Subject: fraction collector for our leased systems

Hello,

We lease chromatography systems to universities and contract labs. To go with them we need 800 benchtop fraction collectors a year, each with a moving arm that takes the column's outlet over standing racks of test tubes. Our units are shipped often, pass through many hands and get leaned on. A 100 N hand on the arm's tip must not push anything into the tubes. If the arm is knocked out of place, the unit must notice. With the power off, users push the arm aside by hand.

It should hold at least 60 glass tubes of 25 x 150 mm in removable racks, and also suit vessels 120 to 170 mm tall. Narrower tubes will follow, so the outlet should reach 5 mm past the outermost tube centres. Moving to the next tube may take 0.25 s. We collect by time or by counted drops. The unit must recognise the rack type, and a rack put in backwards must not seat.

Water or organic solvent arrives in 1/8 inch tubing with 1/4-28 flat-bottom fittings, at up to 1.7 bar. If power fails, it must go to waste. Spills drain into a hose of 7.9 mm bore. Racks must not hold a static charge.

The place on the bench is 350 mm wide, 600 deep and 450 high. A pump stands close on the left, so racks come out to the right. With empty tubes in, the limit is 16 kg. Some units work in cold rooms at 4 °C, where dew forms. Mains is 100 to 240 V through an IEC 60320 C14 inlet, 50 W at most, to IEC 61010-1. At the back we need two RJ45, one 9-pin RS-232 and two 6-pin mini-DIN sockets.

The maker is an ordinary instrument firm with machining, sheet metal and assembly in house, and outside suppliers for mouldings, castings, forgings, stampings, extrusions, springs, printed parts, rubber, coatings and circuit boards.

## Design

## Tubes, racks and travel

Tubes of 25 mm at a pitch of 31.75 mm make a rack of 6 x 6. Two racks hold 72. A tube holds about 59 ml and weighs 28 g, so a full rack carries 36 x 87 g = 3.1 kg. One rack for all 72 would carry 6.3 kg, too much to lift out past an arm.

The racks stand 200 mm apart, so the tube centres span 159 x 359 mm. With 5 mm more on each side the outlet needs 169 x 369 mm. I give X 180 mm and Y 404 mm. Most of the extra Y travel lies in front: there the head stands ahead of the tubes, and its stop and height can be set freely.

## A hand on the arm's tip

This load sizes the structure. The arm's Y rail lies at x 51.5 mm and the hand presses at x 284, so 100 N x 0.232 m = 23 N m twists the guide and the beam. The outlet hangs 6.7 mm above the rims of 150 mm tubes, and that is all the sag allowed.

| Choice | Taken | Rejected, and why |
|---|---|---|
| Arm support | Beam on the left only, on a rear column | Portal with a right-hand rail: stiffer, but its legs and rail stand where racks come out |
| Y guide | Size 12 profile rail, two long blocks 46 mm apart | Two 12 mm rods 40 mm apart: 580 N on each, 1.7 mm sag over 490 mm with clamped ends, 20 mm at the tip. Rods of 20 mm sag enough less, but weigh 2.4 kg against 0.32 kg |
| Beam section | Extrusion with a closed cell | Open channel: its twist alone lowers the head about 4 mm at the last tube column; the cell brings that to about 1.2 mm |
| Drive | Toothed belt, 40 mm a turn | Screw of 8 mm lead: 2250 rpm at 300 mm/s, and hard to push by hand |

The cell's mid-line encloses 14 x 36 mm, which gives a torsion constant of about 42,000 mm⁴ against about 12,600 for the open section.

The arm is a channelled bar, 50 x 10 mm. Where it passes the beam's slot it narrows to 38 mm. There 100 N x 219 mm gives about 71 MPa in bending, against a yield of about 275 MPa for 6061-T6.

I estimate the whole sag at the last tube column at 4.7 mm. This must be measured.

## Moving on in a quarter of a second

The longest step to a next tube is from one rack to the other, 41 mm. At 300 mm/s it needs 2.7 m/s². The Y slide weighs about 1.2 kg, so that is 3 N plus friction. A size 17 stepper with 0.26 N m holding torque gives about 40 N (0.26 N m / 0.0064 m) on a 20-tooth pulley; I rate it at half, 20 N.

X moves about 0.3 kg and needs about 0.6 N plus friction for its 31.75 mm step. Its motor is only 20 mm long, because it rides on the arm's root inside the beam, and is rated 10.5 N.

There is no brake, so an unpowered arm can be pushed aside. A magnet on each motor's rear shaft and an angle sensor behind it show when the arm has been knocked. Optical switches give the home position, and rubber on spring pins ends the travel.

## The head: waste first, then drops

A three-way solenoid valve sends the stream to waste when unpowered. Powered, it feeds a drop former in the top of a glass sleeve, where a light barrier counts drops. The valve's limit is 25 psi, or 1.7 bar.

The head slides through 92 mm in a clamp and is fixed by a tee knob. The knob meets the clamp 1 mm after its pad meets the head, which limits the squeeze. A cap screw in the head's front lands on the clamp, with the knob in or out, and keeps the outlet at least 6.7 mm above the rims. It goes into one of six brass inserts 10 mm apart, the top one for vessels of 120 mm and the bottom one for 170 mm; a height between two inserts takes the taller one's. Lugs on the head's back catch it at the lowest setting if this screw is out too.

## Spills, static and reversed racks

A moulded tray lies in the cast bed and drains through a spigot tapering from 8.8 to 8.2 mm, which stretches the 7.9 mm hose. Collars keep spills out of the guide pins' holes. A sill behind the column covers keeps liquid on the deck out of the mains compartment.

Each rack stands on the tray's ridges, and two guide pins locate it. A sprung post under its lower steel plate presses on a third, earthed pin. Turned round, the rack lands on a post in the tray and stays 7 mm too high. A radio tag on a boss of the rack's floor faces a reader coil through a window in the casting.

## Materials and processes at 800 a year

| Pieces | Material | Process, and what it asks |
|---|---|---|
| Base with column | Aluminium A356 | Sand casting: 6 mm walls in the base, 1 to 1.5° draft on most faces, seats machined. One casting leaves no joint between base and column |
| Beam | Aluminium 6063-T6 | Extruded, then milled. Bolted on, so its rail seat is cut on a simple bar |
| Carriages, arm chassis, belt clamps | Aluminium 6061-T6 | Milled; shoulders and fences square X to Y |
| Beam cover, arm cover, supply plate, cable shelf | Aluminium 5052-H32 | Laser, brake where bent |
| Column cover, rear panel, cable track | Steel DC01 | Laser, brake where bent; coated |
| Rack plates, home flags | Stainless 304 | Laser; flags bent |
| Racks | Static-dissipative PP, black with carbon | Injection moulded; slides for the side windows |
| Tray | PP | Injection moulded |
| Height clamp | PA6-GF30 | Injection moulded |
| Head covers, knob | PA6 | Injection moulded; the knob over its screw |
| Screen bezel | ABS | Injection moulded |
| Drop former | PPS-GF40 | Turned |
| Guide pins, earth posts | Stainless 303 | Turned |

Motors, rails, belts, pulleys, valve, fittings, 24 V supply, screen, heater and sockets are bought.

## Cables that follow the arm

Two flat 10-way cables roll on edge on a shelf in the beam, in a loop about 60 mm across. Seven of their cores roll on inside the arm in a second loop, 26 mm across, backed by a steel track. Each loop is gripped at both ends, so no plug takes the pull. A short ribbon joins carriage and head.

## Building and servicing

1. Fit pins and tag readers to the frame, then the bottom plate and feet.
2. Bolt on the beam; add rail, Y motor, idler, carriage and processor board. The belt is clamped to its carriage on the bench.
3. Build the arm with its drive on the bench, fix it with two M4 screws, then add its cover and the head's clamp.
4. Fit the supply on its own plate, then the rear panel. Wire through the column's open side and close that last.
5. Add beam cover, bezel, tray and racks. Slide the head in from above, with its stop screwed in.

The X belt is tensioned at the arm's tip with only the arm cover and the small plate at its root off. The supply stays in place when either column cover comes off.

## Against the brief

| Target | Verdict |
|---|---|
| 350 x 600 x 450 mm | Met: 311 wide, 538 deep with the knob at the front stop, 375 high with the head raised. The tubing must turn over within the last 75 mm, plugs and cords at the back within about 73 mm |
| 16 kg | Estimate 13.9 kg; to be weighed |
| 60 tubes | Met: 72 |
| Vessels of 120 to 170 mm | Met: outlet 127 to 197 mm above the tubes' feet with the stop in; the clamp limits vessels to 192 mm |
| 5 mm past outer tubes | Met: 8.6 mm at the tightest side |
| Next tube in 0.25 s | Force is ample; to be tested |
| 100 N on the tip | Estimate 4.7 of 6.7 mm; to be tested. Missed if the outlet is set less than 4.7 mm above the rims, which only a stop left out or set for shorter vessels allows |
| Notices knocks, arm free when off | Sensors and brakeless belts provided; to be tested |
| Drop counting | To be tested with the solvents |
| Rack type, reversed rack | Tag provided, read range to be tested; reversed rack cannot seat |
| 1.7 bar, 1/4-28 fittings | Fittings met; the valve's 25 psi (1.72 bar) leaves only 1% for surges |
| Waste on power failure | Met by the valve's resting state |
| Drain hose, sockets, inlet | Met: spigot 8.2 to 8.8 mm for the 7.9 mm hose; two RJ45, one 9-pin, two mini-DIN, C14 |
| Static | Not shown until the path to earth is measured. Only the lower steel plate is earthed directly; with a frame of plain PP, the frame and the upper plate could hold a charge, and a spark can light solvent vapour. The frame is moulded in static-dissipative PP, which drains both through the lower plate: with at most 10⁸ Ω to earth, and about 100 pF, a charge falls to about a third in 10⁸ Ω x 100 pF = 0.01 s. It costs more, and its path to earth, its snaps and the tag's range have to be tested |
| 50 W | Estimate: 24 V x 1.33 A + 5 W = 37 W, about 43 W from the mains at 85% efficiency; to be measured with a cold heater, which draws more at first; if it takes over 15 W, the motors must wait until it is warm |
| Cold room, IEC 61010-1 | 10 W heater against dew in the beam, earthed metal; to be tested. Boards elsewhere need a protective coating |
| 800 a year | Processes chosen for it; not costed |
| Shipped often | Open: the free arm needs a transit lock, which isn't in the model yet, and the packed unit a drop test |
| Organic solvents | The stream meets PEEK, PPS and fluoropolymers; the buyer's list has to be checked. Acetone attacks ABS and polycarbonate, so the bezel, name strip and arm label need another plastic |

The weak spots stay open. The sag margin is 2 mm, less the tolerances of tubes and build, which have to be added up before release, and would be smaller with the head set lower. A low head can break glass, so it has a stop, set with a 2.5 mm key for each vessel height, that keeps the outlet at least 6.7 mm above the rims; changing to other vessels takes longer. A stop left out, or left set for shorter vessels, does not guard the glass: a sensor for the stop's place, compared with the rack's tag, must be added, and each tagged rack kept to one vessel height. The X idler's screw bears on a ledge only 1.6 mm thick, still to be calculated for its preload and the belt's pull. The valve has almost no pressure margin: I must find one rated higher, or ask the buyer whether 1.7 bar includes surges.

design.py (build123d, millimetres) builds the pieces and their assembly, and ends with product, the parts list, where each made piece names the folder of its shop programs. Its other words: bodies: what moves as one, the first standing still; joins: how the copies of a body hold; joints: a tree, each at 0 in the pose drawn; after: joints that move first; holds_by: the pair that keeps a setting, or hand, or load; lifted: off the floor for this move; stops: copies that meet at the end of a range; couples: gears, screws, belts and cables; cables: drawn only; order: each copy with the way it comes from, and how far; show: about six seconds of the product at work; comes_out: pulls right out; yearly: how many are made in a year; spec: the ratings, loads, sizes and flows of such a product; drives: what moves each axis; tools: tool points with their payload. Part 1 of 4:

FILE: design.py
"""Fraction collector: a valve head on two belt-driven slides over two racks of tubes."""
import math
from functools import cache

from build123d import *


# ---- Screws ----
PITCH = {2: 0.4, 3: 0.5, 4: 0.7, 5: 0.8, 6: 1}
CLEAR = {2: 2.4, 3: 3.4, 4: 4.5, 5: 5.5, 6: 6.6}
LEAD_IN = 0.3
SINK = {3: 5.6, 5: 11.2}  # countersinks: ISO 7046 M3, ISO 10642 M5
UP, DOWN, LEFT, RIGHT, FRONT, BACK = (0, 0, 1), (0, 0, -1), (-1, 0, 0), (1, 0, 0), (0, -1, 0), (0, 1, 0)
ON = (Align.CENTER, Align.CENTER, Align.MIN)
UNDER = (Align.CENTER, Align.CENTER, Align.MAX)

# ---- Frame: base and column in one casting ----
FOOT_H, BOTTOM_T = 20, 1
BASE_Z = FOOT_H + BOTTOM_T
BASE_W, BASE_D, DECK_Z = 308, 531, 67
WALL = 6
CAST_DRAFT, COLUMN_DRAFT = 1.5, 1
KNEE_Z, FRONT_LEAN = 40, 20  # the front face leans back above the knee
PANEL_SINK = 3  # recess of the name strip
PANEL_X = (56, 98)  # its S-shaped end: top, bottom
BED_X, BED_Y, BED_Z = 70, (25, 467), 48  # recess of the tray
CURB_W, CURB_H = 4, 4
GUTTER_X, GUTTER_Y, GUTTER_W, GUTTER_Z = 104, 35, 12, 40
DRAIN_X, DRAIN_Y, DRAIN_SLOT = 295, 454, 14
RIB_Y, RIB_Z = (236, 420), 30
FEET = [(35, 60), (262, 70), (35, 490)]
PLATE_SCREWS = [(20, 275), (280, 262), (288, 513)]
LEVELLER, LEVEL_THREAD, STUD_TOP = (262, 495), 18, 33
DECK_HOLE = (36, 450)
SILL_H, SILL_W = 5, 4.5  # a sill behind the column's covers keeps spills on the deck out of the mains compartment
EARTH_X, EARTH_Y, EARTH_LAND, EARTH_Z = (13, 24, 35, 46), 500, 10, DECK_Z + SILL_H + 1  # a screw for each earth wire, on a faced land that stays bare
PANEL_LUG_X, PANEL_LUG, PANEL_LUG_Z = (26, 48), (12, 7, 13), 74  # the rear panel is screwed to their faced backs
COLUMN_X, COLUMN_Y = (3.6, 64.4), (360.6, 471.4)  # at the deck
COLUMN_WALL, COLUMN_RETURN = 12.8, 386
LAP_Y, LAP_GAP = 484, 1.2  # a lip of the column runs on behind the rear panel's wrap, which laps it by 11
BEAM_BOLTS = [(23.5, 371), (54, 384), (54, 434), (54, 458)]  # between the rail's screws

# ---- Beam, its cover and the bezel ----
BEAM_Z, BEAM_TOP, SEAM_Z = 264, 372, 292
BEAM_X, BEAM_Y = (-3, 69), (1.5, 513.5)
COVER_T, COVER_R = 2, 4
FLOOR_T, WEB_T, LIP_T = 7, 4.5, 3
FLOOR_Z = BEAM_Z + FLOOR_T
WEB_X = BEAM_X[0] + COVER_T + WEB_T
CELL_X, CELL_TOP, CELL_T = 17, 305.5, 3.5  # a closed cell along the web takes the arm's twist
TROUGH_TOP, TROUGH_T = 316, 2  # a rim on the cell makes a trough for the fixed cables
CELL_ENDS, CELL_CUT_R = (24, 410, 470), 9.5  # it is cut back for the screen, the cables' riser and the Y motor's screws
RAIL_Z = FLOOR_Z - 1  # milled seat of the Y rail, whose left wall lines the rail up
SLOT_Y, SLOT_TOP = (58.5, 504.5), 307.5
NOSE_LEAN, BEZEL_T = 21, 3.5
BEAM_W, BEAM_MID = BEAM_X[1] - BEAM_X[0], sum(BEAM_X) / 2
COVER_SCREW_Y, COVER_SCREW_Z, COVER_SCREW_TOP = (22, 509), 297, 355
SCREEN, SCREEN_UP, SCREEN_BEVEL = (33, 60), 39, 5.5
DISPLAY = (42, 70, 6)
CABLE_SLOT = (10.3, 435, 6, 36)  # x, y, width, length
PCB_T = 1.6
PROCESSOR, PROCESSOR_AT, PROCESSOR_STANDOFF = (200, 50), (140, 341), 8
PROCESSOR_HOLES = [(u, v) for u in (-95, 0, 95) for v in (-20, 20)]
HEATER_AT, HEATER_PITCH = (300, 333), 32
CLIP, CORE_PITCH, FLAT_T = (10, 14, 4), 1, 0.8  # high-flex flat cable
GRIP, GRIP_WAY, GRIP_PITCH, GRIP_Y = (12, 24, 4), (10.6, 1.4), 17, (257, 89)  # a clamp at each end of the Y loop squeezes its two 10-way cables by 0.2
Y_LOOP_Y, Y_LOOP_Z = 293, 353  # the centre of the loop's bend, which moves half as far as the arm
TABLE_X, TABLE_Y, TABLE_T, TABLE_FLANGE, TABLE_FLANGE_Y = 52, (265, 505), 1, 13, 325  # the loop rolls on this shelf
TABLE_Z = Y_LOOP_Z - GRIP_WAY[0] / 2
TABLE_SCREWS = [(y, TABLE_Z - 7.5) for y in (333, 415, 497)]
GRIP_SCREWS = [(GRIP_Y[0], z) for z in (Y_LOOP_Z - GRIP_PITCH / 2, Y_LOOP_Z + GRIP_PITCH / 2)]
BRACKET_X, BRACKET_Y, BRACKET_T, GUIDE_X, GUIDE_Y, GUIDE_Z = 65, (82, 135), 1, 54, 138.7, 311

# ---- Drive parts of both axes ----
MOTOR_S, MOTOR_PITCH, MOTOR_PILOT, SHAFT_D = 42.3, 31, 22, 5  # NEMA 17
MOTOR_HOLES = [(u * MOTOR_PITCH / 2, v * MOTOR_PITCH / 2) for u in (-1, 1) for v in (-1, 1)]
Y_MOTOR_L, X_MOTOR_L, Y_SHAFT_L, X_SHAFT_L = 34, 20, 22, 18
TAIL_L, MAGNET_D, MAGNET_H, ENCODER_GAP, BRACKET_POST, WASHER_T = 2.5, 6, 2.5, 8, 5, 0.5
CUP_D, CUP_SEAT, CUP_WEB, CUP_VENT, GLUE_PLAY = 8, 2, 0.8, 3, 0.1
TENSION, TENSION_W = (5, 4), 3.1  # each idler slides in a slot, Y and X
IDLER_HEAD, IDLER_SHANK, IDLER_THREAD = (10, 1.3), 17, 7  # its screw's wide, flat hexagon spreads the preload over bare metal
HEAD_SLOT_W, HEAD_SLOT_D, HEAD_SLOT_RUN = IDLER_HEAD[0] + 0.2, (3.5, 1.4), 4  # a wider slot keeps that hexagon from turning
WIDE_WASHER, WIDE_SEAT, WIDE_SEAT_W = (9, 3.2, 0.8), 0.5, 18  # ISO 7093 under the Y idler, on a milled seat
BELT_PITCH, BELT_W, PULLEY_TEETH = 2, 6, 20  # GT2
BELT_R = PULLEY_TEETH * BELT_PITCH / (2 * math.pi)
BELT_BACK, BELT_LAND, BELT_TOOTH = 0.38, 0.25, 0.7
TURN_PER_MM = 360 / (PULLEY_TEETH * BELT_PITCH)
HUB_L, PULLEY_MID, IDLER_L = 7, 11.5, 8.5
JAW_L, JAW_T, JAW_PITCH, JAW_REACH, POST_T = 17, 4, 9, 8.5, 4
JAW_SQUEEZE, JAW_GROOVE_W, JAW_GROOVE_D, JAW_GROOVES = 0.13, 1.5, 0.9, 9
JAW_LAND, JAW_Z = BELT_BACK + BELT_LAND - JAW_SQUEEZE, (-JAW_REACH - 4, BELT_W / 2 + 0.5)
BUMPER_D, BUMPER_H = 5, 6
SPRING_PIN_D = 3  # ISO 8752, nominal diameter: that of the drilled hole
SPRING_PIN_L = 12  # length
SPRING_PIN_WALL = 0.6  # wall thickness
SPRING_PIN_CHAMFER = 0.6  # length of the tapered ends
SPRING_PIN_SLOT = 0.36  # slot width, fitted
SWITCH_PITCH, FLAG_GAP = 13, 13
FLAG_T, FLAG_L, FLAG_H, FLAG_FOOT, FLAG_HOLE, FLAG_PITCH = 0.8, 8, 7, 8.5, 5.5, 4.2
RAIL_12 = dict(w=12, h=8, pitch=25, sink=4.5, top=13, gap=3, block=(45.4, 32.4, 27), holes=(20, 20), deep=3.5)
RAIL_9 = dict(w=9, h=6.5, pitch=20, sink=3.5, top=10, gap=2, block=(28.9, 18.9, 20), holes=(10, 15), deep=3)

# ---- Y axis ----
Y_RANGE = (-36, 368)
Y_RAIL_X, Y_BLOCK_Y = 51.5, (67, 113)  # two blocks share the arm's moment
Y_RAIL_L = Y_RANGE[1] - Y_RANGE[0] + Y_BLOCK_Y[1] - Y_BLOCK_Y[0] + RAIL_12["block"][0]
Y_RAIL_MID = (sum(Y_BLOCK_Y) + sum(Y_RANGE)) / 2
Y_RAIL_SCREWS = [(Y_RAIL_X, Y_RAIL_MID + k * RAIL_12["pitch"] / 2) for k in range(-19, 20, 2)]
RAIL_SEAT_X = (Y_RAIL_X - RAIL_12["w"] / 2, Y_RAIL_X + 12.5)
Y_BUMPERS = [(Y_RAIL_X + 9.5, Y_RAIL_MID + s * (Y_RAIL_L + BUMPER_D) / 2) for s in (-1, 1)]
Y_BELT_X, Y_BELT_Z, Y_MOTOR_Y, Y_IDLER_Y = 29, FLOOR_Z + 4.5, 491.5, 19.5
Y_SEAT_Z = RAIL_Z + RAIL_12["top"]
Y_PLATE_X, Y_PLATE_Y, Y_PLATE_T, Y_SCREW_SEAT = (35, 65.3), (52, 106.8), 7, 3
Y_TONGUE_X, Y_TONGUE_Y, Y_CORNER_R = 53.5, 128, 6.5  # the plate runs on beside the X pulley
Y_FENCE_X, Y_FENCE_H = Y_RAIL_X - RAIL_12["block"][2] / 2, 2  # bears on the blocks' reference sides, and so squares X to Y
Y_SADDLE_Y, Y_SHOULDER_Z = (64.5, 96), 299
Y_JAW_Y, Y_SWITCH = Y_SADDLE_Y[1] - JAW_L / 2, (35, 298)
Y_POST_X = Y_BELT_X - BELT_R - BELT_BACK
Y_BLOCK_HOLES = [(Y_RAIL_X + u * RAIL_12["holes"][1] / 2, y + v * RAIL_12["holes"][0] / 2) for y in Y_BLOCK_Y for u in (-1, 1) for v in (-1, 1)]
Y_BLOCK_HOLES = [(x, y) for x, y in Y_BLOCK_HOLES if y < Y_PLATE_Y[1] or x > Y_TONGUE_X]
Y_FLAG_AT = (CELL_X + FLAG_GAP, Y_SADDLE_Y[0] + FLAG_L / 2, Y_SWITCH[1] + FLAG_T / 2)

# ---- Arm and X axis ----
ARM_X, ARM_Y, ARM_Z = (70.5, 290.5), (82, 136), (271, 305)
SHEET_T = 1.5  # also the inside radius of its bends
X_RANGE = (-4, 176)
CHASSIS_X, CHASSIS_W, CHASSIS_T = (22, 288.8), 50, 10
CHASSIS_Y = (ARM_Y[1] - SHEET_T - CHASSIS_W, ARM_Y[1] - SHEET_T)
CHASSIS_Z = ARM_Z[1] - SHEET_T - CHASSIS_T
CHANNEL_W, CHANNEL_D, NECK_X, NECK_Y = 23, 7, (64.5, 72), 96.5
ARM_BOLTS = [(31.5, 89.5), (55, 89.5)]
X_BELT_Y, X_MOTOR_X, X_IDLER_X = 115.5, 44, 278
X_BELT_Z = CHASSIS_Z + CHANNEL_D - 4.5
X_RAIL_Y, X_BLOCK_X = 95.5, 93.4
X_RAIL_L = X_RANGE[1] - X_RANGE[0] + RAIL_9["block"][0]
X_RAIL_MID = X_BLOCK_X + sum(X_RANGE) / 2
X_RAIL_SCREWS = [(X_RAIL_MID + k * RAIL_9["pitch"] / 2, X_RAIL_Y) for k in range(-9, 10, 2)]
X_BUMPERS = [(X_RAIL_MID + s * (X_RAIL_L + BUMPER_D) / 2, X_RAIL_Y + 5.5) for s in (-1, 1)]
X_SEAT_Z = CHASSIS_Z - RAIL_9["top"]
X_DECK_Z = CHASSIS_Z - FLAG_GAP
X_JAW_X, X_SWITCH, X_FLAG_X = 82.5, (90, 130.3), 96
X_POST_Y = X_BELT_Y + BELT_R + BELT_BACK
X_BLOCK_HOLES = [(X_BLOCK_X + u * RAIL_9["holes"][0] / 2, X_RAIL_Y + v * RAIL_9["holes"][1] / 2) for u in (-1, 1) for v in (-1, 1)]
X_FLAG_AT = (X_FLAG_X, X_SWITCH[1] + FLAG_T / 2)
ARM_SCREW_X, ARM_SCREW_Z = (90, 103, 190, 270), 298
ROOT_X, ROOT_Z, ROOT_T = (ARM_X[0], 108), (294, 306), 3
X_CARRIAGE_W, X_CARRIAGE_Y, X_CARRIAGE_Z, X_CARRIAGE_END = 38, (85, 131.5), (256, 268), 112
RIBBON_AT, RIBBON_SLOT, RIBBON_WELL, SOCKET_H = (100, 112.5), (13, 5.5), (15, 7), 8  # the socket's mouth lies flush with the carriage's underside
PLUG_NOSE, PLUG_GRIP = (11, 3.5, 5), 6
X_LOOP_X, X_LOOP_Z = 185.5, (275, 282)  # the centre of the X loop's bend, which moves half as far as the carriage; its 7-way cable passes 3 under the idler's screw
X_SEAT_Y, X_LANE_Z, X_ISLAND_END = X_RAIL_Y + 11, X_LOOP_Z[0] - 1.5, (100.5, 127.5)  # the carriage is cut down for the loop, round the flag and the belt's post
TRACK_T, TRACK_X, TRACK_Y = 0.6, (82, 286), (127.5, CHASSIS_Y[1] - 0.2)  # the track backs the loop's fixed leg
TRACK_HEM_X, TRACK_HEM, TRACK_LIP_X, TRACK_LIP, TRACK_FLANGE_X = 172, FLAT_T - 0.1, (182, 277), 5.8, 102  # its hem grips the cable, and its lip carries it
TRACK_SCREWS = [(x, X_SWITCH[1]) for x in (109, 177, 282)]
PINCH_X, PINCH_L, PINCH_GAP, PINCH_FOOT, PINCH_PITCH = 84, 10, FLAT_T - 0.2, 8.5, 5  # an angle pinches the moving leg against the carriage
PINCH_SCREWS = [(x, X_SEAT_Y + PINCH_GAP + FLAG_HOLE) for x in (PINCH_X - PINCH_PITCH / 2, PINCH_X + PINCH_PITCH / 2)]

# ---- Head ----
HEAD_AT = (96.5, 43, 213)  # the middle of its lower front edge
HEAD_W, HEAD_D, HEAD_H, HEAD_DRAFT = 39, 31, 122, 1
HEAD_WALL, HEAD_FRONT, HEAD_FLOOR = 2, 3.2, 4.2
PAD_WALL = 2.1  # round the slot
BROW_H, BROW_D = 18, 4
POINTER_W, POINTER_Z, POINTER_D = 4, (2, 6), 0.3
# The raised head clears 196 over the racks' floor, but the clamp's underside only 192.
Z_RANGE, KNOB_Z, KNOB_SCREW = (-52, 40), 260, 5
GROOVE_W, GROOVE_D, STRIP_T = 9, 3.8, 0.8  # the screw's tip leaves the slot only after three turns
GROOVE_Z = (KNOB_Z - HEAD_AT[2] - Z_RANGE[1] - KNOB_SCREW / 2, KNOB_Z - HEAD_AT[2] - Z_RANGE[0] + KNOB_SCREW / 2)
NOZZLE = (8, 13.6)  # from HEAD_AT
HEAD_BOSSES, BOSS_Y = [(-11, 19.5), (0, 110)], 19
HEAD_PCB, HEAD_PCB_AT = (33, 21), (0, 17.5, 7)  # its light barrier looks through under the hanging drop
BOARD_PLAY, BOARD_STOP_X, BOARD_STOP_W = 0.1, (-12.2, 13.7), 1.6  # ribs in both covers stop its edges, so that its window stays round the sleeve
VALVE, VALVE_MID, VALVE_Z, VALVE_SCREWS, COIL_X = (30, 20, 16), 16.6, 26, [(-9, 30.5), (-2, 38)], -6.5
VALVE_Y, VALVE_TOP, VALVE_THREAD = (VALVE_MID - VALVE[1] / 2, VALVE_MID + VALVE[1] / 2), VALVE_Z + VALVE[2], 7
PORT_D, PORT_PITCH, PORT_DEEP, PORT_AT = 6.35, 0.907, 7, [(10, VALVE_MID - 5), (10, VALVE_MID + 5)]  # 1/4-28 UNF, flat bottom
TUBE_D, TUBE_BORE, TUBE_LEAN = 3.18, 1.6, 30  # 1/8 inch tubing
TUBE_X, TUBE_Y, TUBE_KNEE_Z, TUBE_END_Z = (7, 11), HEAD_D + 1.8, (104, 90), 120  # inlet and waste stand upright behind the head
TUBE_WINDOW, BRIDGE_GAP, BRIDGE_T = ((5, 13), (76, 117)), 3.7, 1.5
RIBBON_EXIT = (7.5, 44)
SLEEVE_D, SLEEVE_BORE, SLEEVE_Z, SLEEVE_PLAY = 10, 8, (-3, 22), 0.5
RETAINER_D, RETAINER_H, RETAINER_THREAD, SCALLOPS = 22, 4.5, 14, 10
RETAINER_NECK_D, RETAINER_NECK_H = 18, 2
RETAINER_PITCH, RETAINER_L, RETAINER_RELIEF = 0.75, 5.5, 1.3
CLAMP_W, CLAMP_Y, CLAMP_Z, CLAMP_PLAY, MOULD_DRAFT = 45.2, (37.5, 77.5), (244, 273), 0.3, 0.6
STOP_X, STOP_H, STOP_D, STOP_Z = (14, 17.3), 4, 3, CLAMP_Z[1] - HEAD_AT[2] - Z_RANGE[0]  # lugs on the head's back land on the clamp
STOP_SCREW_L, STOP_HOLE, STOP_BOSS = 5, (4, 5.4), (3.6, 6.2)  # the height stop: a cap screw M3, whose head of radius 2.75 lands on the clamp's front wall
STOP_HOLES = {tall: (9, 0, CLAMP_Z[1] - HEAD_AT[2] + 2.75 + 150 - tall) for tall in range(120, 171, 10)}  # by the vessels' height; each keeps the outlet 6.7 above their rims
CHEEK_KNEE, CHEEK_END, CHEEK_Z, CHEEK_SCREW = 102, 128, (252, 268), (96, 261)
TIE_Y, TIE_SCREW_Y = (CHEEK_END - 9, CHEEK_END - 0.5), 123.2
KNOB_HUB, KNOB_L, KNOB_SPAN = 13, 8, 32
KNOB_SCREW_L, KNOB_PAD, KNOB_BACK = 10, (3.8, 1), 1.7  # the knob is moulded round the screw's head, and meets the clamp 1 after the pad meets the strip, which limits the force on the head
INSERT_D, INSERT_FLANGE, INSERT_SINK = 6.4, (8, 0.8), 0.6  # its flange bears on the inside of the clamp's front wall

# ---- Column cover and rear panel ----
SIDE_Y, SIDE_H, SIDE_FLANGE, SIDE_FLANGE_H = 372, 196, 16, (7, 145)  # the cover's rear screws hold in a flange of the rear panel
SIDE_SCREWS, SIDE_NUTS = [(378, 30), (378, 165)], [(505.5, 30), (505.5, 138)]
STUD_AT = (486, 83)
SUPPLY, SUPPLY_AT = (99, 82, 30), (432, 67)  # it stays in the column when the covers come off, and its terminals face the column cover
MOUNT_X, MOUNT_T, MOUNT_Y, MOUNT_Z = 42, 2, (390, 472), (7, 136)  # its plate, from the column cover's outer face and foot
MOUNT_PAD, MOUNT_SCREWS = (11, 138), [(y, z) for _, y in BEAM_BOLTS[2:] for z in (12, 129)]  # flats on two of the column's bosses
ANCHOR_AT, ANCHOR_TAB = (404, 151), (424, 160)  # a clip on a tab of that plate takes the pull of the inlet's leads
P_CLIP_D, P_CLIP_W, P_CLIP_T, P_CLIP_BEND, P_CLIP_HOLE, P_CLIP_REACH, P_CLIP_END = 5, 10, 1.2, 1, 4.4, 10.5, 15.5
P_CLIP_LEGS = 2 * P_CLIP_T + 0.2
SUPPLY_HOLES = [(u, v) for u in (-37, 37) for v in (-31, 31)]
REAR_Y, REAR_WRAP_Y, REAR_Z = BEAM_Y[1], COLUMN_Y[1] + 1.5, DECK_Z + 1.5  # it keeps clear of the raw casting
REAR_TOP_SCREWS, CAST_PLAY = [(5, 267), (53, 267)], 2.4  # the lower screws stand in slots
TAB_Y, TAB_W = 504.3, 9  # takes the beam cover's right rear screw
INLET_AT, INLET_CUT, INLET_PITCH = (34, 192), (27.5, 32), 40  # IEC 60320 C14
BOOT_Z, BOOT_T, BOOT_GRIP, BOOT_OUTLET = (-8, -39.5), 1.6, 0.7, (0, 4.5)
IO_PCB, IO_AT, IO_STANDOFF = (40, 82), (37.5, 124), 12
IO_HOLES = [(u, v) for u in (-15.5, 15.5) for v in (-36.5, 36.5)]
NET_AT, NET, NET_PEGS = [(-9, 20), (9, 20)], (16.4, 16.6), [(-5.71, -3), (5.71, -3)]  # RJ45
SERIAL_AT, SERIAL, SERIAL_FLANGE, JACK_PITCH = (0, 0), (19.5, 11), (30.8, 12.5), 25  # D-sub 9, female
JACK_D, JACK_THREAD, JACK_L = 2.84, 0.635, 6.4  # 4-40 UNC
DIN_AT, DIN_D, DIN_LEGS, DIN_LEG_HOLE = [(-9, -21), (9, -21)], 12, [(-6, 0), (6, 0), (0, -6)], 2.3  # mini-DIN
REAR_CLIP_AT = (494, 123)
VENT_Z, PANEL_STUD_AT = (228, 236, 244), (38, 213)

# ---- Tray and racks ----
RACK_X, RACK_Y = 188.5, (136, 336)
TRAY, TRAY_Y, TRAY_H, TRAY_WALL, TRAY_LEAN, RIDGE_H = (236, 440), 246, 21, 2, 11, 1
TRAY_R, TRAY_RIB_X, COLLAR_LEAD = 2.5, 96.5, 0.5  # its lower edge is rounder than the bed's corner
RIDGE_Y = (-72, -22, 5, 30, 78)
RACK_Z = BED_Z + TRAY_WALL + RIDGE_H
RACK_W, RACK_LOW_W, RACK_D, RACK_H, RACK_WALL, RACK_FLOOR = 212, 180, 194, 98, 2.2, 2  # its sides slope in to the floor, and so lead it past the tray's collars
RACK_STEP_X, FIN_Z, WINDOW_R, SNAP_POCKET_H = 95, 18, (3, 7), 9
SHELF_Z, TOP_PLATE_Z, RACK_PLATE_T = 37, 92, 1.2
WINDOW_Y, WINDOW_Z, APRON_H, POST_W = (19, 74), (14.5, 77), 22, 13
LUG_Z = WINDOW_Z[0] - 2.6
STUD_Y, SNAP_Y, SNAP_W, SNAP_BITE = 79, 8, 6, 0.7
TUBE_PITCH, TUBE_ROWS, GLASS_D, GLASS_L, GLASS_WALL, SEAT_D = 31.75, 6, 25, 150, 1.1, 10
TUBE_PLACES = [((i - (TUBE_ROWS - 1) / 2) * TUBE_PITCH, (j - (TUBE_ROWS - 1) / 2) * TUBE_PITCH) for j in range(TUBE_ROWS) for i in range(TUBE_ROWS)]
RACK_PINS = [(-102.5, -90), (102.5, -44), (99.8, 55)]  # two guide pins and the earth pin
PIN_D, PIN_H, PIN_STUD, TOMMY_Z = 5, 22, 9, 9
LUG_HOLES, COLLAR_HOLE = (5.3, 6), 6.8  # one hole locates the rack; the others let polypropylene shrink 0.6 in a cold room
PINS = [(RACK_X + x, y0 + y) for y0 in RACK_Y for x, y in RACK_PINS]
EARTH_POST_L, SPRING_D, SPRING_WIRE = 10, 3.6, 0.4
SPIGOT_D, SPRING_SQUEEZE = SPRING_D - 2 * SPRING_WIRE + 0.09, 2.5
SPRING_L = RACK_Z + SHELF_Z - EARTH_POST_L - BED_Z - PIN_H
READER, READER_PITCH, READER_WINDOW = (112, 44), 78, 64
READER_Z = BED_Z - WALL - 5  # its bosses keep the socket's tails 3.2 off the raw casting
COIL, COIL_U = (30, 26, 2), 12  # an air coil on the board's bare end faces the tag
PANE, PANE_SINK = (90, 74), 1
KEY, KEY_TOP = (8.5, 20), 70  # posts in the tray, on which the long lug of a reversed rack lands
TAG_Z = 7
FILM_T, LABEL, LABEL_AT = 0.5, (77, 31), (239, 104)


def tan(degrees):
    return math.tan(math.radians(degrees))


def aim(point, way, across=None):
    """A place whose z points along way."""
    return Location(Plane(point, x_dir=across, z_dir=way))


def block(xs, ys, zs, mode=Mode.ADD):
    with Locations((sum(xs) / 2, sum(ys) / 2, sum(zs) / 2)):
        Box(abs(xs[1] - xs[0]), abs(ys[1] - ys[0]), abs(zs[1] - zs[0]), mode=mode)


def bore(points, way, d, depth):
    """Holes in a face that looks along way."""
    with Locations(*[aim(p, way) for p in points]):
        Cylinder(d / 2, depth, align=UNDER, mode=Mode.SUBTRACT)


def lead_in(points, way, d, size=LEAD_IN):
    with Locations(*[aim(p, way) for p in points]):
        Cone(d / 2, d / 2 + size, size, align=UNDER, mode=Mode.SUBTRACT)


def blind_thread(points, way, d, depth):
    lead_in(points, way, d)
    bore(points, way, d, depth)
    bore(points, way, d - PITCH[d], depth + 3 * PITCH[d])


def sunk_hole(points, way, d, depth):
    bore(points, way, CLEAR[d], depth)
    lead_in(points, way, CLEAR[d], (SINK[d] - CLEAR[d]) / 2)


def at_z(points, z):
    return [(x, y, z) for x, y in points]


def around(centre, offsets):
    return [(centre[0] + u, centre[1] + v) for u, v in offsets]


def pair(middle, pitch):
    return middle - pitch / 2, middle + pitch / 2


def patch(xs, ys, radius=0, mode=Mode.ADD):
    with Locations((sum(xs) / 2, sum(ys) / 2)):
        if radius:
            RectangleRounded(abs(xs[1] - xs[0]), abs(ys[1] - ys[0]), radius, mode=mode)
        else:
            Rectangle(abs(xs[1] - xs[0]), abs(ys[1] - ys[0]), mode=mode)


def outline(*points, mode=Mode.ADD):
    """A polygon, turned so that it faces the sketch's way."""
    turn = sum(a[0] * b[1] - b[0] * a[1] for a, b in zip(points, points[1:] + points[:1]))
    Polygon(*(points if turn > 0 else points[::-1]), align=None, mode=mode)


def corners(sketch, *points):
    return [min(sketch.vertices(), key=lambda v: math.dist((v.X, v.Y), p)) for p in points]


def turned(*profile):
    """A solid of revolution about z, from (radius, z) points."""
    with BuildPart() as piece:
        with BuildSketch(Plane.XZ):
            outline(*profile)
        revolve(axis=Axis.Z)
    return piece.part


def bent_angle(a, b, t, r):
    """Section of a bent sheet: legs a along x and b along y, the outer corner at the origin."""
    with BuildSketch() as section:
        outline((0, 0), (a, 0), (a, t), (t, t), (t, b), (0, b))
        fillet(corners(section, (t, t)), r)
        fillet(corners(section, (0, 0)), r + t)
    return section.sketch


def bare_board(size, holes, window=None):
    with BuildPart() as board:
        with BuildSketch():
            RectangleRounded(*size, 2)
            for points, d in ((holes, 3.2), window or ([], 0)):
                if points:
                    with Locations(*points):
                        Circle(d / 2, mode=Mode.SUBTRACT)
        extrude(amount=PCB_T)
    return board.part


def nose_y(z):
    """Where the beam ends behind the bezel."""
    return BEAM_Y[0] + max(z - SEAM_Z, 0) * tan(NOSE_LEAN)


# The column cover and the rear panel's wrap lean with the column's draft; the name strip and the screen lie on leaning faces.
SIDE = Location((COLUMN_X[0], 0, DECK_Z), (0, COLUMN_DRAFT, 0)) * Location((-SHEET_T, 0, 0.4))
SIDE_OUT = (-math.cos(math.radians(COLUMN_DRAFT)), 0, math.sin(math.radians(COLUMN_DRAFT)))
SIDE_IN = tuple(-v for v in SIDE_OUT)
WRAP, FLANGE = Location((COLUMN_X[1], 0, DECK_Z), (0, -COLUMN_DRAFT, 0)), Location((COLUMN_X[0], 0, DECK_Z), (0, COLUMN_DRAFT, 0))
PANEL = Plane((0, 0.5 + PANEL_SINK, KNEE_Z), x_dir=RIGHT, z_dir=(0, -1, tan(FRONT_LEAN)))
NOSE = Plane((0, BEAM_Y[0] - BEZEL_T, SEAM_Z - BEAM_Z), x_dir=RIGHT, z_dir=(0, -1, tan(NOSE_LEAN)))
NOSE_T = BEZEL_T * math.cos(math.radians(NOSE_LEAN))


def on_side(x, y, z):
    return tuple((SIDE * Pos(x, y, z)).position)


# Tapped holes of the frame: mouths, the way the face looks, thread, depth, blind or not.
FRAME_THREADS = [
    (at_z(BEAM_BOLTS, BEAM_Z), UP, 5, 12, True),
    (at_z(FEET, BASE_Z), DOWN, 5, 12, True),
    (at_z([LEVELLER], BASE_Z), DOWN, 6, LEVEL_THREAD, True),
    (at_z(PLATE_SCREWS, BASE_Z), DOWN, 4, 9, True),
    (at_z(PINS, BED_Z), UP, PIN_D, 12, False),
    ([(x, y, READER_Z) for y in RACK_Y for x in pair(RACK_X, READER_PITCH)], DOWN, 3, BED_Z - PANE_SINK - READER_Z, False),
    ([(x, EARTH_Y, EARTH_Z) for x in EARTH_X], UP, 4, EARTH_Z - DECK_Z + WALL, False),
    ([(x, REAR_Y, PANEL_LUG_Z) for x in PANEL_LUG_X], BACK, 3, PANEL_LUG[1], False),
    ([on_side(SHEET_T, y, z) for y, z in SIDE_SCREWS], SIDE_OUT, 3, 6, True),
    ([on_side(MOUNT_X, y, z) for y, z in MOUNT_SCREWS], SIDE_OUT, 3, 7, True),
]


# ================================ Frame ================================
@cache
def frame_room():  # the hollow underside
    tall = DECK_Z - BASE_Z
    with BuildPart() as room:
        with BuildSketch(Plane.XY.offset(BASE_Z)):
            patch((WALL, BASE_W - WALL), (WALL + 2, BASE_D - WALL), 5)
        extrude(amount=BED_Z - WALL - BASE_Z, taper=CAST_DRAFT)
        fillet(room.edges().group_by(Axis.Z)[-1], 3)
        with BuildSketch(Plane.XY.offset(BASE_Z)) as strip:
            x, y, front = BED_X - WALL + 1, BED_Y[1] + WALL - 1, 3 * WALL
            outline((WALL, front), (x, front), (x, y), (BASE_W - WALL, y), (BASE_W - WALL, BASE_D - WALL), (WALL, BASE_D - WALL))
            fillet(strip.vertices(), 5)
        extrude(amount=tall - WALL, taper=CAST_DRAFT)
        fillet(room.edges().group_by(Axis.Z)[-1], 2)
        with BuildSketch(Plane.XY.offset(GUTTER_Z - WALL)):  # wall under the gutter
            patch((GUTTER_X - WALL, BASE_W + 9), pair(GUTTER_Y, GUTTER_W + WALL), 4)
        extrude(amount=WALL + 3, taper=-20, mode=Mode.SUBTRACT)
        with BuildSketch(Plane.XY.offset(BASE_Z)):  # wall round the drain slot
            patch((DRAIN_X - DRAIN_SLOT / 2 - WALL, BASE_W + 20), (DRAIN_Y - DRAIN_SLOT / 2 - WALL, DRAIN_Y + DRAIN_SLOT / 2 + WALL), 9)
        extrude(amount=BED_Z - WALL - BASE_Z, taper=-CAST_DRAFT, mode=Mode.SUBTRACT)
        with BuildSketch(Plane.XY.offset(RIB_Z)):  # cross ribs
            for y in RIB_Y:
                patch((0, BASE_W), pair(y, 4))
        extrude(amount=tall, taper=-CAST_DRAFT, mode=Mode.SUBTRACT)
        for points, z, r in ((FEET + [LEVELLER], BASE_Z, 6.5), (PLATE_SCREWS, BASE_Z, 4.5), (PINS, BED_Z - 12, 5),
                             ([(x, y) for y in RACK_Y for x in pair(RACK_X, READER_PITCH)], READER_Z, 4)):
            with Locations(*at_z(points, z)):
                Cone(r, r + tall * tan(CAST_DRAFT), tall, align=ON, mode=Mode.SUBTRACT)
    return room.part


@cache
def frame_casting(stock=0, cored=True):
    """The frame as cast, with stock on the column's top, and half as much on the earth land and the lugs."""
    tall = DECK_Z - BASE_Z
    with BuildPart() as panel:  # recess of the name strip
        with BuildSketch(Plane.XZ.offset(5)) as front:
            top, low = PANEL_X
            outline((top - 14, DECK_Z + 3), (top + 3, DECK_Z), (low - 12, KNEE_Z), (BASE_W + 5, KNEE_Z), (BASE_W + 5, DECK_Z + 3))
            fillet(corners(front, (low - 12, KNEE_Z)), 28)
        extrude(amount=-25)
        split(bisect_by=PANEL, keep=Keep.TOP)
    with BuildPart() as frame:
        with BuildSketch(Plane.XY.offset(BASE_Z)):
            patch((0, BASE_W), (0, BASE_D), 4)
        extrude(amount=tall, taper=CAST_DRAFT)
        split(bisect_by=Plane((0, 0.5, KNEE_Z), z_dir=PANEL.z_dir), keep=Keep.BOTTOM)
        fillet(frame.edges().group_by(Axis.Z)[-1], 2)
        add(panel.part, mode=Mode.SUBTRACT)
        with BuildSketch(Plane.XY.offset(BED_Z)):  # bed of the tray, with a curb on its open side
            patch((BED_X, BASE_W - CURB_W), BED_Y, 5)
        extrude(amount=tall, taper=-CAST_DRAFT, mode=Mode.SUBTRACT)
        fillet(frame.edges().filter_by(lambda e: abs(e.center().Z - BED_Z) < 0.01 and e.center().Y >= BED_Y[0]), 2)
        with BuildSketch(Plane.XY.offset(BED_Z + CURB_H)):
            patch((BASE_W - 30, BASE_W + 9), (BED_Y[0] - 0.3, BED_Y[1] + 0.3))
        extrude(amount=tall, taper=-CAST_DRAFT, mode=Mode.SUBTRACT)
        with BuildSketch(Plane.XY.offset(GUTTER_Z)):  # gutter: the secondary drain
            patch((GUTTER_X, BASE_W + 9), pair(GUTTER_Y, GUTTER_W - 4), 3)
        extrude(amount=BED_Z + CURB_H + 1 - GUTTER_Z, taper=-18, mode=Mode.SUBTRACT)
        with BuildSketch(Plane.XY.offset(BASE_Z)):  # slot for the drain hose
            patch((DRAIN_X - DRAIN_SLOT / 2, BASE_W + 20), pair(DRAIN_Y, DRAIN_SLOT), 6)
        extrude(amount=tall, taper=-CAST_DRAFT, mode=Mode.SUBTRACT)
        if cored:
            add(frame_room(), mode=Mode.SUBTRACT)
        with BuildSketch(Plane.XY.offset(BED_Z - WALL)):  # windows over the tag readers
            with Locations(*[(RACK_X, y) for y in RACK_Y]):
                RectangleRounded(READER_WINDOW, READER_WINDOW, 6)
        extrude(amount=WALL, taper=-3, mode=Mode.SUBTRACT)
        with BuildSketch(Plane.XY.offset(BED_Z - PANE_SINK)):  # seats of their panes
            with Locations(*[(RACK_X, y) for y in RACK_Y]):
                RectangleRounded(PANE[0] + 2, PANE[1] + 2, 6)
        extrude(amount=PANE_SINK, taper=-20, mode=Mode.SUBTRACT)
        with Locations((*DECK_HOLE, DECK_Z)):  # cable way into the column
            Cone(9.5, 10, WALL, align=UNDER, mode=Mode.SUBTRACT)
        (x0, x1), (y0, y1), t, rebate = COLUMN_X, COLUMN_Y, COLUMN_WALL, SHEET_T + LAP_GAP
        with BuildSketch(Plane.XY.offset(DECK_Z)) as sill:
            a, b, c, d = x0 + LAP_GAP, x1 - rebate - 0.3, COLUMN_RETURN - 6, REAR_Y - LAP_GAP
            outline((a, c), (a + SILL_W, c), (a + SILL_W, EARTH_Y), (b - SILL_W, EARTH_Y), (b - SILL_W, LAP_Y - 6), (b, LAP_Y - 6), (b, d), (a, d))
            fillet(corners(sill, (a, d), (b, d), (b - SILL_W, EARTH_Y)), 2)
        extrude(amount=SILL_H, taper=CAST_DRAFT)
        with BuildSketch(Plane.XY.offset(DECK_Z)):  # land of the earth screws
            patch((EARTH_X[0] - EARTH_LAND / 2, EARTH_X[-1] + EARTH_LAND / 2), pair(EARTH_Y, EARTH_LAND), 3)
        extrude(amount=EARTH_Z - DECK_Z + stock / 2, taper=CAST_DRAFT)
        with BuildSketch(Plane.XY.offset(DECK_Z)):  # lugs of the rear panel
            for x in PANEL_LUG_X:
                patch(pair(x, PANEL_LUG[0]), (REAR_Y - PANEL_LUG[1], REAR_Y + 1.5), 1.4)
        extrude(amount=PANEL_LUG[2], taper=CAST_DRAFT)
        if not stock:
            block((0, BED_X), (REAR_Y, REAR_Y + 3), (DECK_Z, DECK_Z + PANEL_LUG[2]), Mode.SUBTRACT)
        high = BEAM_Z + stock - DECK_Z
        for z, lean in ((DECK_Z, 0), (DECK_Z + high, high * tan(COLUMN_DRAFT))):  # the column is open to the left and the rear
            a, b, c, d, e, w = x0 + lean, x1 - lean, y0 + lean, y1 - lean, LAP_Y - lean, t - 2 * lean
            with BuildSketch(Plane.XY.offset(z)) as column:
                outline((a, c), (b, c), (b, d), (b - rebate, d), (b - rebate, e), (b - w, e), (b - w, c + w), (a + w, c + w), (a + w, COLUMN_RETURN - lean), (a, COLUMN_RETURN - lean))
                fillet(corners(column, (a, c), (b, c)), 9 - lean)
                fillet(corners(column, (a + w, COLUMN_RETURN), (a, COLUMN_RETURN)), 5 - lean)
                fillet(corners(column, (b - rebate, e), (b - w, e)), 4.5 - lean)
                fillet(corners(column, (b, d), (b - rebate, d)), 1.2)
        loft(ruled=True)
        with Locations(*at_z([*BEAM_BOLTS, (x0 + t, BEAM_BOLTS[0][1])], DECK_Z)):  # bosses; the last one fills the crevice beside the first
            Cone(9.4, 9.4 - high * tan(COLUMN_DRAFT), high, align=ON)
        with BuildSketch(Plane.XY.offset(DECK_Z)):  # flats for the supply's plate
            for _, y in BEAM_BOLTS[2:]:
                patch((x0 + (MOUNT_X - SHEET_T) / math.cos(math.radians(COLUMN_DRAFT)), x1 - t + 3), pair(y, MOUNT_PAD[0]))
        extrude(amount=MOUNT_PAD[1], taper=COLUMN_DRAFT)
    return frame.part


def make_frame():
    with BuildPart() as frame:
        add(frame_casting())
        for points, way, d, depth, blind in FRAME_THREADS:
            (blind_thread if blind else bore)(points, way, d, depth)
    return frame.part


def make_bottom_plate():
    with BuildPart() as plate:
        with BuildSketch():
            patch((3, BASE_W - 3), (3, BASE_D - 3), 4)
            patch((DRAIN_X - DRAIN_SLOT / 2 - 2, BASE_W + 20), pair(DRAIN_Y, DRAIN_SLOT + 4), 6, Mode.SUBTRACT)
        extrude(amount=BOTTOM_T)
        bore(at_z(FEET, BOTTOM_T), UP, CLEAR[5], BOTTOM_T)
        bore(at_z([LEVELLER], BOTTOM_T), UP, CLEAR[6], BOTTOM_T)
        bore(at_z(PLATE_SCREWS, BOTTOM_T), UP, CLEAR[4], BOTTOM_T)
    return plate.part


def make_guide_pin():
    """Threaded M5 below the bed's face, so that no neck weakens it; set to height with a gauge, in thread sealant."""
    r = PIN_D / 2
    with BuildPart() as pin:
        add(turned((0, -PIN_STUD), (r - 0.6, -PIN_STUD), (r, 0.6 - PIN_STUD), (r, PIN_H - 2), (r - 0.7, PIN_H), (0, PIN_H)))
        bore([(0, -r, TOMMY_Z)], FRONT, 2, PIN_D)  # for a tommy bar
    return pin.part


def make_reader_pane():  # keeps what overflows the tray off a tag reader
    with BuildPart() as pane:
        with BuildSketch():
            RectangleRounded(*PANE, 5)
        extrude(amount=FILM_T)
    return pane.part


def make_name_strip():
    top, low = PANEL_X
    with BuildPart() as strip:
        with BuildSketch() as face:
            outline((top + 8, 26.5), (low - 11, 1.5), (BASE_W - 4, 1.5), (BASE_W - 4, 26.5))
            fillet(corners(face, (low - 11, 1.5)), 26)
            fillet(corners(face, (top + 8, 26.5), (BASE_W - 4, 1.5), (BASE_W - 4, 26.5)), 0.6)
        extrude(amount=FILM_T)
    return strip.part


def make_arm_label():
    with BuildPart() as label:
        with BuildSketch():
            RectangleRounded(*LABEL, 3)
        extrude(amount=FILM_T)
    return label.part


def make_column_cover():
    with BuildPart() as cover:
        with BuildSketch(Plane.YZ):
            patch((SIDE_Y, REAR_Y + SHEET_T), (0, SIDE_H), 1)
            with Locations(*SIDE_SCREWS):
                Circle(CLEAR[3] / 2, mode=Mode.SUBTRACT)
            with Locations(*SIDE_NUTS):
                SlotCenterToCenter(CAST_PLAY, CLEAR[3], mode=Mode.SUBTRACT)
            with Locations(STUD_AT):
                Circle(4 / 2, mode=Mode.SUBTRACT)
        extrude(amount=SHEET_T)
    return cover.part


SUPPLY_SCREWS = [(MOUNT_T, SUPPLY_AT[0] + v, SUPPLY_AT[1] + u) for u, v in SUPPLY_HOLES]
ANCHOR_SCREW = (ANCHOR_AT[0] + P_CLIP_REACH, ANCHOR_AT[1])


def supply_plate_sheet():
    with BuildPart() as plate:
        with BuildSketch(Plane.YZ) as face:
            (front, rear), (low, high) = MOUNT_Y, MOUNT_Z
            outline((front, low), (rear, low), (rear, high), (ANCHOR_TAB[0], high), ANCHOR_TAB, (front, ANCHOR_TAB[1]))
            fillet(face.vertices(), 3)
        extrude(amount=MOUNT_T)
        bore([(0, *p) for p in MOUNT_SCREWS], LEFT, CLEAR[3], MOUNT_T)
        bore([(0, *ANCHOR_SCREW)], LEFT, 5.4, MOUNT_T)
    return plate.part


def make_supply_plate():
    with BuildPart() as plate:
        add(supply_plate_sheet())
        sunk_hole(SUPPLY_SCREWS, RIGHT, 3, MOUNT_T)
    return plate.part


def io_place(u, v):
    return IO_AT[0] - u, IO_AT[1] + v


TAB_X = BEAM_X[1] - COVER_T

def rear_panel_sheet():
    t, bend, leg, (low, high) = SHEET_T, 2 * SHEET_T, 12, (z - DECK_Z for z in (REAR_Z, BEAM_Z))
    root = (WRAP * Pos(-bend - t, 0, low)).position
    foot, head = ([(COLUMN_X[0] + 0.3 + (z - DECK_Z) * tan(COLUMN_DRAFT), z), (root.X - (z - root.Z) * tan(COLUMN_DRAFT), z)] for z in (root.Z, BEAM_Z))
    with BuildPart() as panel:
        with BuildSketch(Plane.XZ.offset(-t)) as web:
            left, right, top = BEAM_X[0] + COVER_T + 0.3, TAB_X - 0.3, BEAM_TOP - COVER_T - 0.3
            outline(*foot, head[1], (right, BEAM_Z), (right, top), (left, top), (left, BEAM_Z), head[0])
            fillet(corners(web, (left, top), (right, top)), COVER_R)
            patch((TAB_X - bend - t, TAB_X), pair(COVER_SCREW_Z, TAB_W + 2 * t), mode=Mode.SUBTRACT)
            with Locations(Location((COLUMN_X[0], DECK_Z), -COLUMN_DRAFT)):
                patch((0, bend + t), (SIDE_FLANGE_H[0] - t, SIDE_FLANGE_H[1] + t), mode=Mode.SUBTRACT)
        extrude(amount=t)
        with BuildSketch(Plane(WRAP * aim((0, t, low), UP, LEFT))):  # wraps round to the column's seam, and laps its lip
            add(bent_angle(bend + t, leg, t, t))
        extrude(amount=high - low - t)
        with BuildSketch(Plane(WRAP * aim((-t, -REAR_Y, 0), RIGHT, BACK))):
            outline((REAR_WRAP_Y, low), (REAR_Y + t - leg, low), (REAR_Y + t - leg, high - 0.3), (REAR_WRAP_Y - high * tan(COLUMN_DRAFT), high - 0.3))
        extrude(amount=t)
        with BuildSketch(Plane(FLANGE * aim((0, t, SIDE_FLANGE_H[1]), DOWN, RIGHT))):  # flange under the column cover
            add(bent_angle(10, SIDE_FLANGE, t, t))
        extrude(amount=SIDE_FLANGE_H[1] - SIDE_FLANGE_H[0])
        bore([on_side(t, y - REAR_Y, z) for y, z in SIDE_NUTS], SIDE_OUT, 4.2, t)
        with BuildSketch(Plane((TAB_X, t, COVER_SCREW_Z - TAB_W / 2), x_dir=LEFT, z_dir=UP)):  # tab for the beam cover
            add(bent_angle(10, REAR_Y + t - TAB_Y, t, t))
        extrude(amount=TAB_W)
        with BuildSketch(Plane.XZ.offset(-t)):
            with Locations(*REAR_TOP_SCREWS, *[(x, INLET_AT[1]) for x in pair(INLET_AT[0], INLET_PITCH)]):
                Circle(CLEAR[3] / 2)
            with Locations(*[(x, PANEL_LUG_Z) for x in PANEL_LUG_X]):
                SlotCenterToCenter(CAST_PLAY, CLEAR[3], rotation=90)
            with Locations(*[io_place(*p) for p in IO_HOLES]):
                Circle(4.2 / 2)
            with Locations(PANEL_STUD_AT):
                Circle(4 / 2)
            with Locations(INLET_AT):
                RectangleRounded(*INLET_CUT, 2)
            with Locations(*[io_place(*p) for p in NET_AT]):
                RectangleRounded(NET[0] + 0.4, NET[1] + 0.6, 0.3)
            with Locations(io_place(*SERIAL_AT)):
                RectangleRounded(*SERIAL, 2)
                SlotCenterToCenter(JACK_PITCH, 3.1)
            with Locations(*[io_place(*p) for p in DIN_AT]):
                Circle(DIN_D / 2 + 0.4)
            with Locations(*[(INLET_AT[0], z) for z in VENT_Z]):
                SlotOverall(32, 3)
        extrude(amount=t, mode=Mode.SUBTRACT)
    return panel.part


TAB_HOLE = (TAB_X, COVER_SCREW_Y[1] - REAR_Y, COVER_SCREW_Z)


def make_rear_panel():
    with BuildPart() as panel:
        add(rear_panel_sheet())
        bore([TAB_HOLE], RIGHT, 4.2, SHEET_T)
    return panel.part


# ================================ Beam ================================
def beam_section():
    """The extruded section, as (x, z) from the beam's underside."""
    (x0, x1), back, rim = BEAM_X, WEB_X - WEB_T, CELL_X - TROUGH_T
    band, cell, trough, web = (z - BEAM_Z for z in (SEAM_Z, CELL_TOP, TROUGH_TOP, BEAM_TOP - COVER_T - COVER_R))
    with BuildSketch() as section:
        outline((x0, 0), (x1, 0), (x1, band), (x1 - LIP_T, band), (x1 - LIP_T, FLOOR_T), (CELL_X, FLOOR_T), (CELL_X, trough), (rim, trough), (rim, cell),
                (WEB_X, cell), (WEB_X, web), (back, web), (back, band), (x0, band))
        fillet(corners(section, (x0, 0), (x1, 0)), 3)
        fillet(corners(section, (x1 - LIP_T, FLOOR_T), (CELL_X, FLOOR_T), (rim, cell), (WEB_X, cell), (rim, trough), (CELL_X, trough)), 0.8)
        patch((WEB_X, CELL_X - CELL_T), (FLOOR_T, cell - CELL_T), 0.5, Mode.SUBTRACT)
    return section.sketch


CELL_CUT_X = WEB_X + 0.5
# What is milled off from above: from y, to y, down to z, out to x.
CELL_CUTS = [(BEAM_Y[0] - 20, CELL_ENDS[0], SEAM_Z, 40), (CELL_ENDS[1], BEAM_Y[1] + 20, CELL_TOP - CELL_T - 0.5, 40), (CELL_ENDS[2], BEAM_Y[1] + 20, RAIL_Z, RAIL_SEAT_X[1])]
LEFT_COVER_SCREWS = [(COVER_SCREW_Y[0], COVER_SCREW_Z), (COVER_SCREW_Y[1], COVER_SCREW_Z), (COVER_SCREW_Y[1], COVER_SCREW_TOP)]
BEAM_WEB_THREADS = [(y, HEATER_AT[1]) for y in pair(HEATER_AT[0], HEATER_PITCH)] + GRIP_SCREWS + TABLE_SCREWS + LEFT_COVER_SCREWS[1:]
Y_SWITCH_SCREWS = [(CELL_X, y, Y_SWITCH[1] - BEAM_Z) for y in pair(Y_SWITCH[0], SWITCH_PITCH)]
Y_MOTOR_SCREWS = [(x, y) for x, y in around((Y_BELT_X, Y_MOTOR_Y), MOTOR_HOLES) if x < Y_BELT_X or y > Y_MOTOR_Y]  # the blocks run over the fourth


def make_beam():  # a piece of its own, bolted on the column, so that its rail seat is straight
    def web(points):
        return [(WEB_X - WEB_T, y, z - BEAM_Z) for y, z in points]
    with BuildPart() as beam:
        with BuildSketch(Plane.XZ.offset(-BEAM_Y[1])):
            add(beam_section())
        extrude(amount=BEAM_Y[1] - BEAM_Y[0])
        with BuildSketch(Plane.YZ.offset(BEAM_X[0])):  # the web leans back behind the bezel
            outline((BEAM_Y[0], SEAM_Z - BEAM_Z), (nose_y(BEAM_TOP), BEAM_TOP - BEAM_Z), (BEAM_Y[0], BEAM_TOP - BEAM_Z))
        extrude(amount=10, mode=Mode.SUBTRACT)
        block(RAIL_SEAT_X, BEAM_Y, (RAIL_Z - BEAM_Z, FLOOR_T), Mode.SUBTRACT)
        for y0, y1, z, x in CELL_CUTS:
            with BuildSketch(Plane.XY.offset(z - BEAM_Z)):
                patch((CELL_CUT_X, x), (y0, y1), CELL_CUT_R)
            extrude(amount=TROUGH_TOP + 1 - z, mode=Mode.SUBTRACT)
        for x, y in BEAM_BOLTS:
            sunk_hole([(x, y, bolt_seat(x) - BEAM_Z)], UP, 5, FLOOR_T)
        for points, d in ((Y_RAIL_SCREWS, 3), (Y_BUMPERS, SPRING_PIN_D), (Y_MOTOR_SCREWS, CLEAR[3]), ([(Y_BELT_X, Y_MOTOR_Y)], MOTOR_PILOT + 0.1)):
            bore(at_z(points, FLOOR_T), UP, d, FLOOR_T)
        lead_in([(Y_BELT_X, Y_MOTOR_Y, 0)], DOWN, MOTOR_PILOT + 0.1, 0.5)
        with BuildSketch():
            with Locations((Y_BELT_X, Y_IDLER_Y)):  # the idler slides here to tension the belt
                SlotCenterToCenter(TENSION[0], TENSION_W, rotation=90)
            with Locations(CABLE_SLOT[:2]):
                SlotOverall(CABLE_SLOT[3], CABLE_SLOT[2], rotation=90)
        extrude(amount=FLOOR_T, mode=Mode.SUBTRACT)
        with BuildSketch():
            with Locations((Y_BELT_X, Y_IDLER_Y)):
                SlotCenterToCenter(TENSION[0] + HEAD_SLOT_RUN, HEAD_SLOT_W, rotation=90)
        extrude(amount=HEAD_SLOT_D[0], mode=Mode.SUBTRACT)
        with BuildSketch(Plane.XY.offset(FLOOR_T)):
            with Locations((Y_BELT_X, Y_IDLER_Y)):
                SlotCenterToCenter(TENSION[0], WIDE_SEAT_W, rotation=90)
        extrude(amount=-WIDE_SEAT, mode=Mode.SUBTRACT)
        bore(web(BEAM_WEB_THREADS), LEFT, 3, WEB_T)
        bore(web(LEFT_COVER_SCREWS[:1]), LEFT, CLEAR[3], WEB_T)
        bore(web(around(PROCESSOR_AT, PROCESSOR_HOLES)), LEFT, 4.2, WEB_T)
        bore(Y_SWITCH_SCREWS, RIGHT, 2, CELL_T)
        blind_thread([(x, BEAM_Y[1], z - BEAM_Z) for x, z in REAR_TOP_SCREWS], BACK, 3, 6)
    return beam.part


def bolt_seat(x):
    return RAIL_Z if x > RAIL_SEAT_X[0] else FLOOR_Z


def make_beam_cover():
    (x0, x1), top, seam, t = BEAM_X, BEAM_TOP - BEAM_Z, SEAM_Z - BEAM_Z, COVER_T
    rear, bend, hem = REAR_Y + SHEET_T, top - COVER_R - t, seam + 0.3
    with BuildPart() as cover:
        with BuildSketch(Plane.XZ.offset(-rear)) as section:
            outline((x0, hem), (x0 + t, hem), (x0 + t, top - t), (x1 - t, top - t), (x1 - t, hem), (x1, hem), (x1, top), (x0, top))
            fillet(corners(section, (x0 + t, top - t), (x1 - t, top - t)), COVER_R)
            fillet(corners(section, (x0, top), (x1, top)), COVER_R + t)
        extrude(amount=rear - BEAM_Y[0])
        with BuildSketch(Plane.YZ.offset(x0)):  # front edge, behind the bezel
            outline((BEAM_Y[0], seam), (nose_y(BEAM_Z + bend), bend), (nose_y(BEAM_TOP), bend), (nose_y(BEAM_TOP), top), (BEAM_Y[0], top))
        extrude(amount=BEAM_W, mode=Mode.SUBTRACT)
        block((x1 - t, x1), SLOT_Y, (seam, SLOT_TOP - BEAM_Z), Mode.SUBTRACT)
        sunk_hole([(x0, y, z - BEAM_Z) for y, z in LEFT_COVER_SCREWS], LEFT, 3, t)
        sunk_hole([(x1, y, COVER_SCREW_Z - BEAM_Z) for y in COVER_SCREW_Y], RIGHT, 3, t)
    return cover.part


LUG_T = 4
LUG_X = (WEB_X + 0.05 + LUG_T / 2 - BEAM_MID, BEAM_W / 2 - COVER_T - 0.05 - LUG_T / 2)


def bezel_back():
    """The bezel's rear face, as (y, z) from bottom to top."""
    top = BEAM_TOP - BEAM_Z
    step = top - COVER_R - COVER_T + 0.2
    return [(BEAM_Y[0], 0), (BEAM_Y[0], SEAM_Z - BEAM_Z), (nose_y(BEAM_Z + step), step), (nose_y(BEAM_TOP), step), (nose_y(BEAM_TOP), top)]


@cache
def bezel_moulding():
    top, knee, front = BEAM_TOP - BEAM_Z, SEAM_Z - BEAM_Z, BEAM_Y[0] - BEZEL_T
    with BuildPart() as bezel:
        with BuildSketch(Plane.YZ):
            outline((front, 0), (front, knee), (nose_y(BEAM_TOP) - BEZEL_T, top), *bezel_back()[::-1])
        extrude(amount=BEAM_W / 2, both=True)
        with BuildSketch(Plane.XZ.offset(5)) as face:
            patch(pair(0, BEAM_W), (0, top))
            fillet(face.vertices().group_by(Axis.Y)[-1], COVER_R + COVER_T)
            fillet(face.vertices().group_by(Axis.Y)[0], 4)
        extrude(amount=-50, mode=Mode.INTERSECT)
        fronts = [f for f in bezel.faces().filter_by(GeomType.PLANE) if f.normal_at().Y < -0.9]
        fillet([e for f in fronts for e in f.edges() if not (abs(e.center().Z - knee) < 0.01 and e.length > 50)], 2.2)
        with BuildSketch(NOSE):  # bevelled window
            with Locations((0, SCREEN_UP)):
                RectangleRounded(SCREEN[0] + 2 * SCREEN_BEVEL, SCREEN[1] + 2 * SCREEN_BEVEL, 3)
        with BuildSketch(NOSE.offset(0.6 - NOSE_T)) as window:
            with Locations((0, SCREEN_UP)):
                RectangleRounded(*SCREEN, 0.6)
        loft(mode=Mode.SUBTRACT)
        extrude(window.sketch, amount=3, dir=BACK, mode=Mode.SUBTRACT)
        with BuildSketch(Plane.XZ.offset(-BEAM_Y[0] - 0.3)):  # lugs for the cover's screws
            with Locations(*[(x, COVER_SCREW_Z - BEAM_Z) for x in LUG_X]):
                Rectangle(LUG_T, 8.4)
        extrude(amount=BEAM_Y[0] - COVER_SCREW_Y[0] - 4, taper=MOULD_DRAFT)
        with BuildSketch(Plane.XZ.offset(-BEAM_Y[0])):  # tongue on the beam's floor
            patch((CELL_X + 2 - BEAM_MID, Y_RAIL_X - BEAM_MID), (FLOOR_T + 0.05, FLOOR_T + 2.2))
        extrude(amount=-6, taper=MOULD_DRAFT)
    return bezel.part


BEZEL_INSERTS = [((LUG_X[0] - LUG_T / 2, COVER_SCREW_Y[0], COVER_SCREW_Z - BEAM_Z), LEFT), ((LUG_X[1] + LUG_T / 2, COVER_SCREW_Y[0], COVER_SCREW_Z - BEAM_Z), RIGHT)]


def make_bezel():
    with BuildPart() as bezel:
        add(bezel_moulding())
        for point, way in BEZEL_INSERTS:
            bore([point], way, 4, LUG_T)
    return bezel.part


Y_POST = ((Y_POST_X - POST_T, Y_POST_X), pair(Y_JAW_Y, JAW_L))
Y_LEDGE, Y_POST_TIP = Y_BELT_Z - JAW_Z[0] - Y_SEAT_Z, Y_BELT_Z - BELT_W / 2 - Y_SEAT_Z  # the belt clamp lies against the ledge
Y_CLAMP_SCREWS = [(Y_POST[0][0], y, Y_BELT_Z + JAW_REACH - Y_SEAT_Z) for y in pair(Y_JAW_Y, JAW_PITCH)]
Y_FLAG_SCREWS = [(Y_FLAG_AT[0], y, Y_FLAG_AT[2] - FLAG_HOLE - Y_SEAT_Z) for y in pair(Y_FLAG_AT[1], FLAG_PITCH)]
Y_INSIDE_CORNERS = [(Y_TONGUE_X, Y_PLATE_Y[1]), (Y_FLAG_AT[0], Y_POST[1][1]), (Y_FLAG_AT[0], Y_POST[1][0])]
Y_OUTLINE = [(Y_FLAG_AT[0], Y_PLATE_Y[0]), (Y_PLATE_X[1], Y_PLATE_Y[0]), (Y_PLATE_X[1], Y_TONGUE_Y), (Y_TONGUE_X, Y_TONGUE_Y), Y_INSIDE_CORNERS[0], (Y_FLAG_AT[0], Y_PLATE_Y[1]),
             Y_INSIDE_CORNERS[1], (Y_POST[0][0], Y_POST[1][1]), (Y_POST[0][0], Y_POST[1][0]), Y_INSIDE_CORNERS[2]]  # its wing reaches over the belt
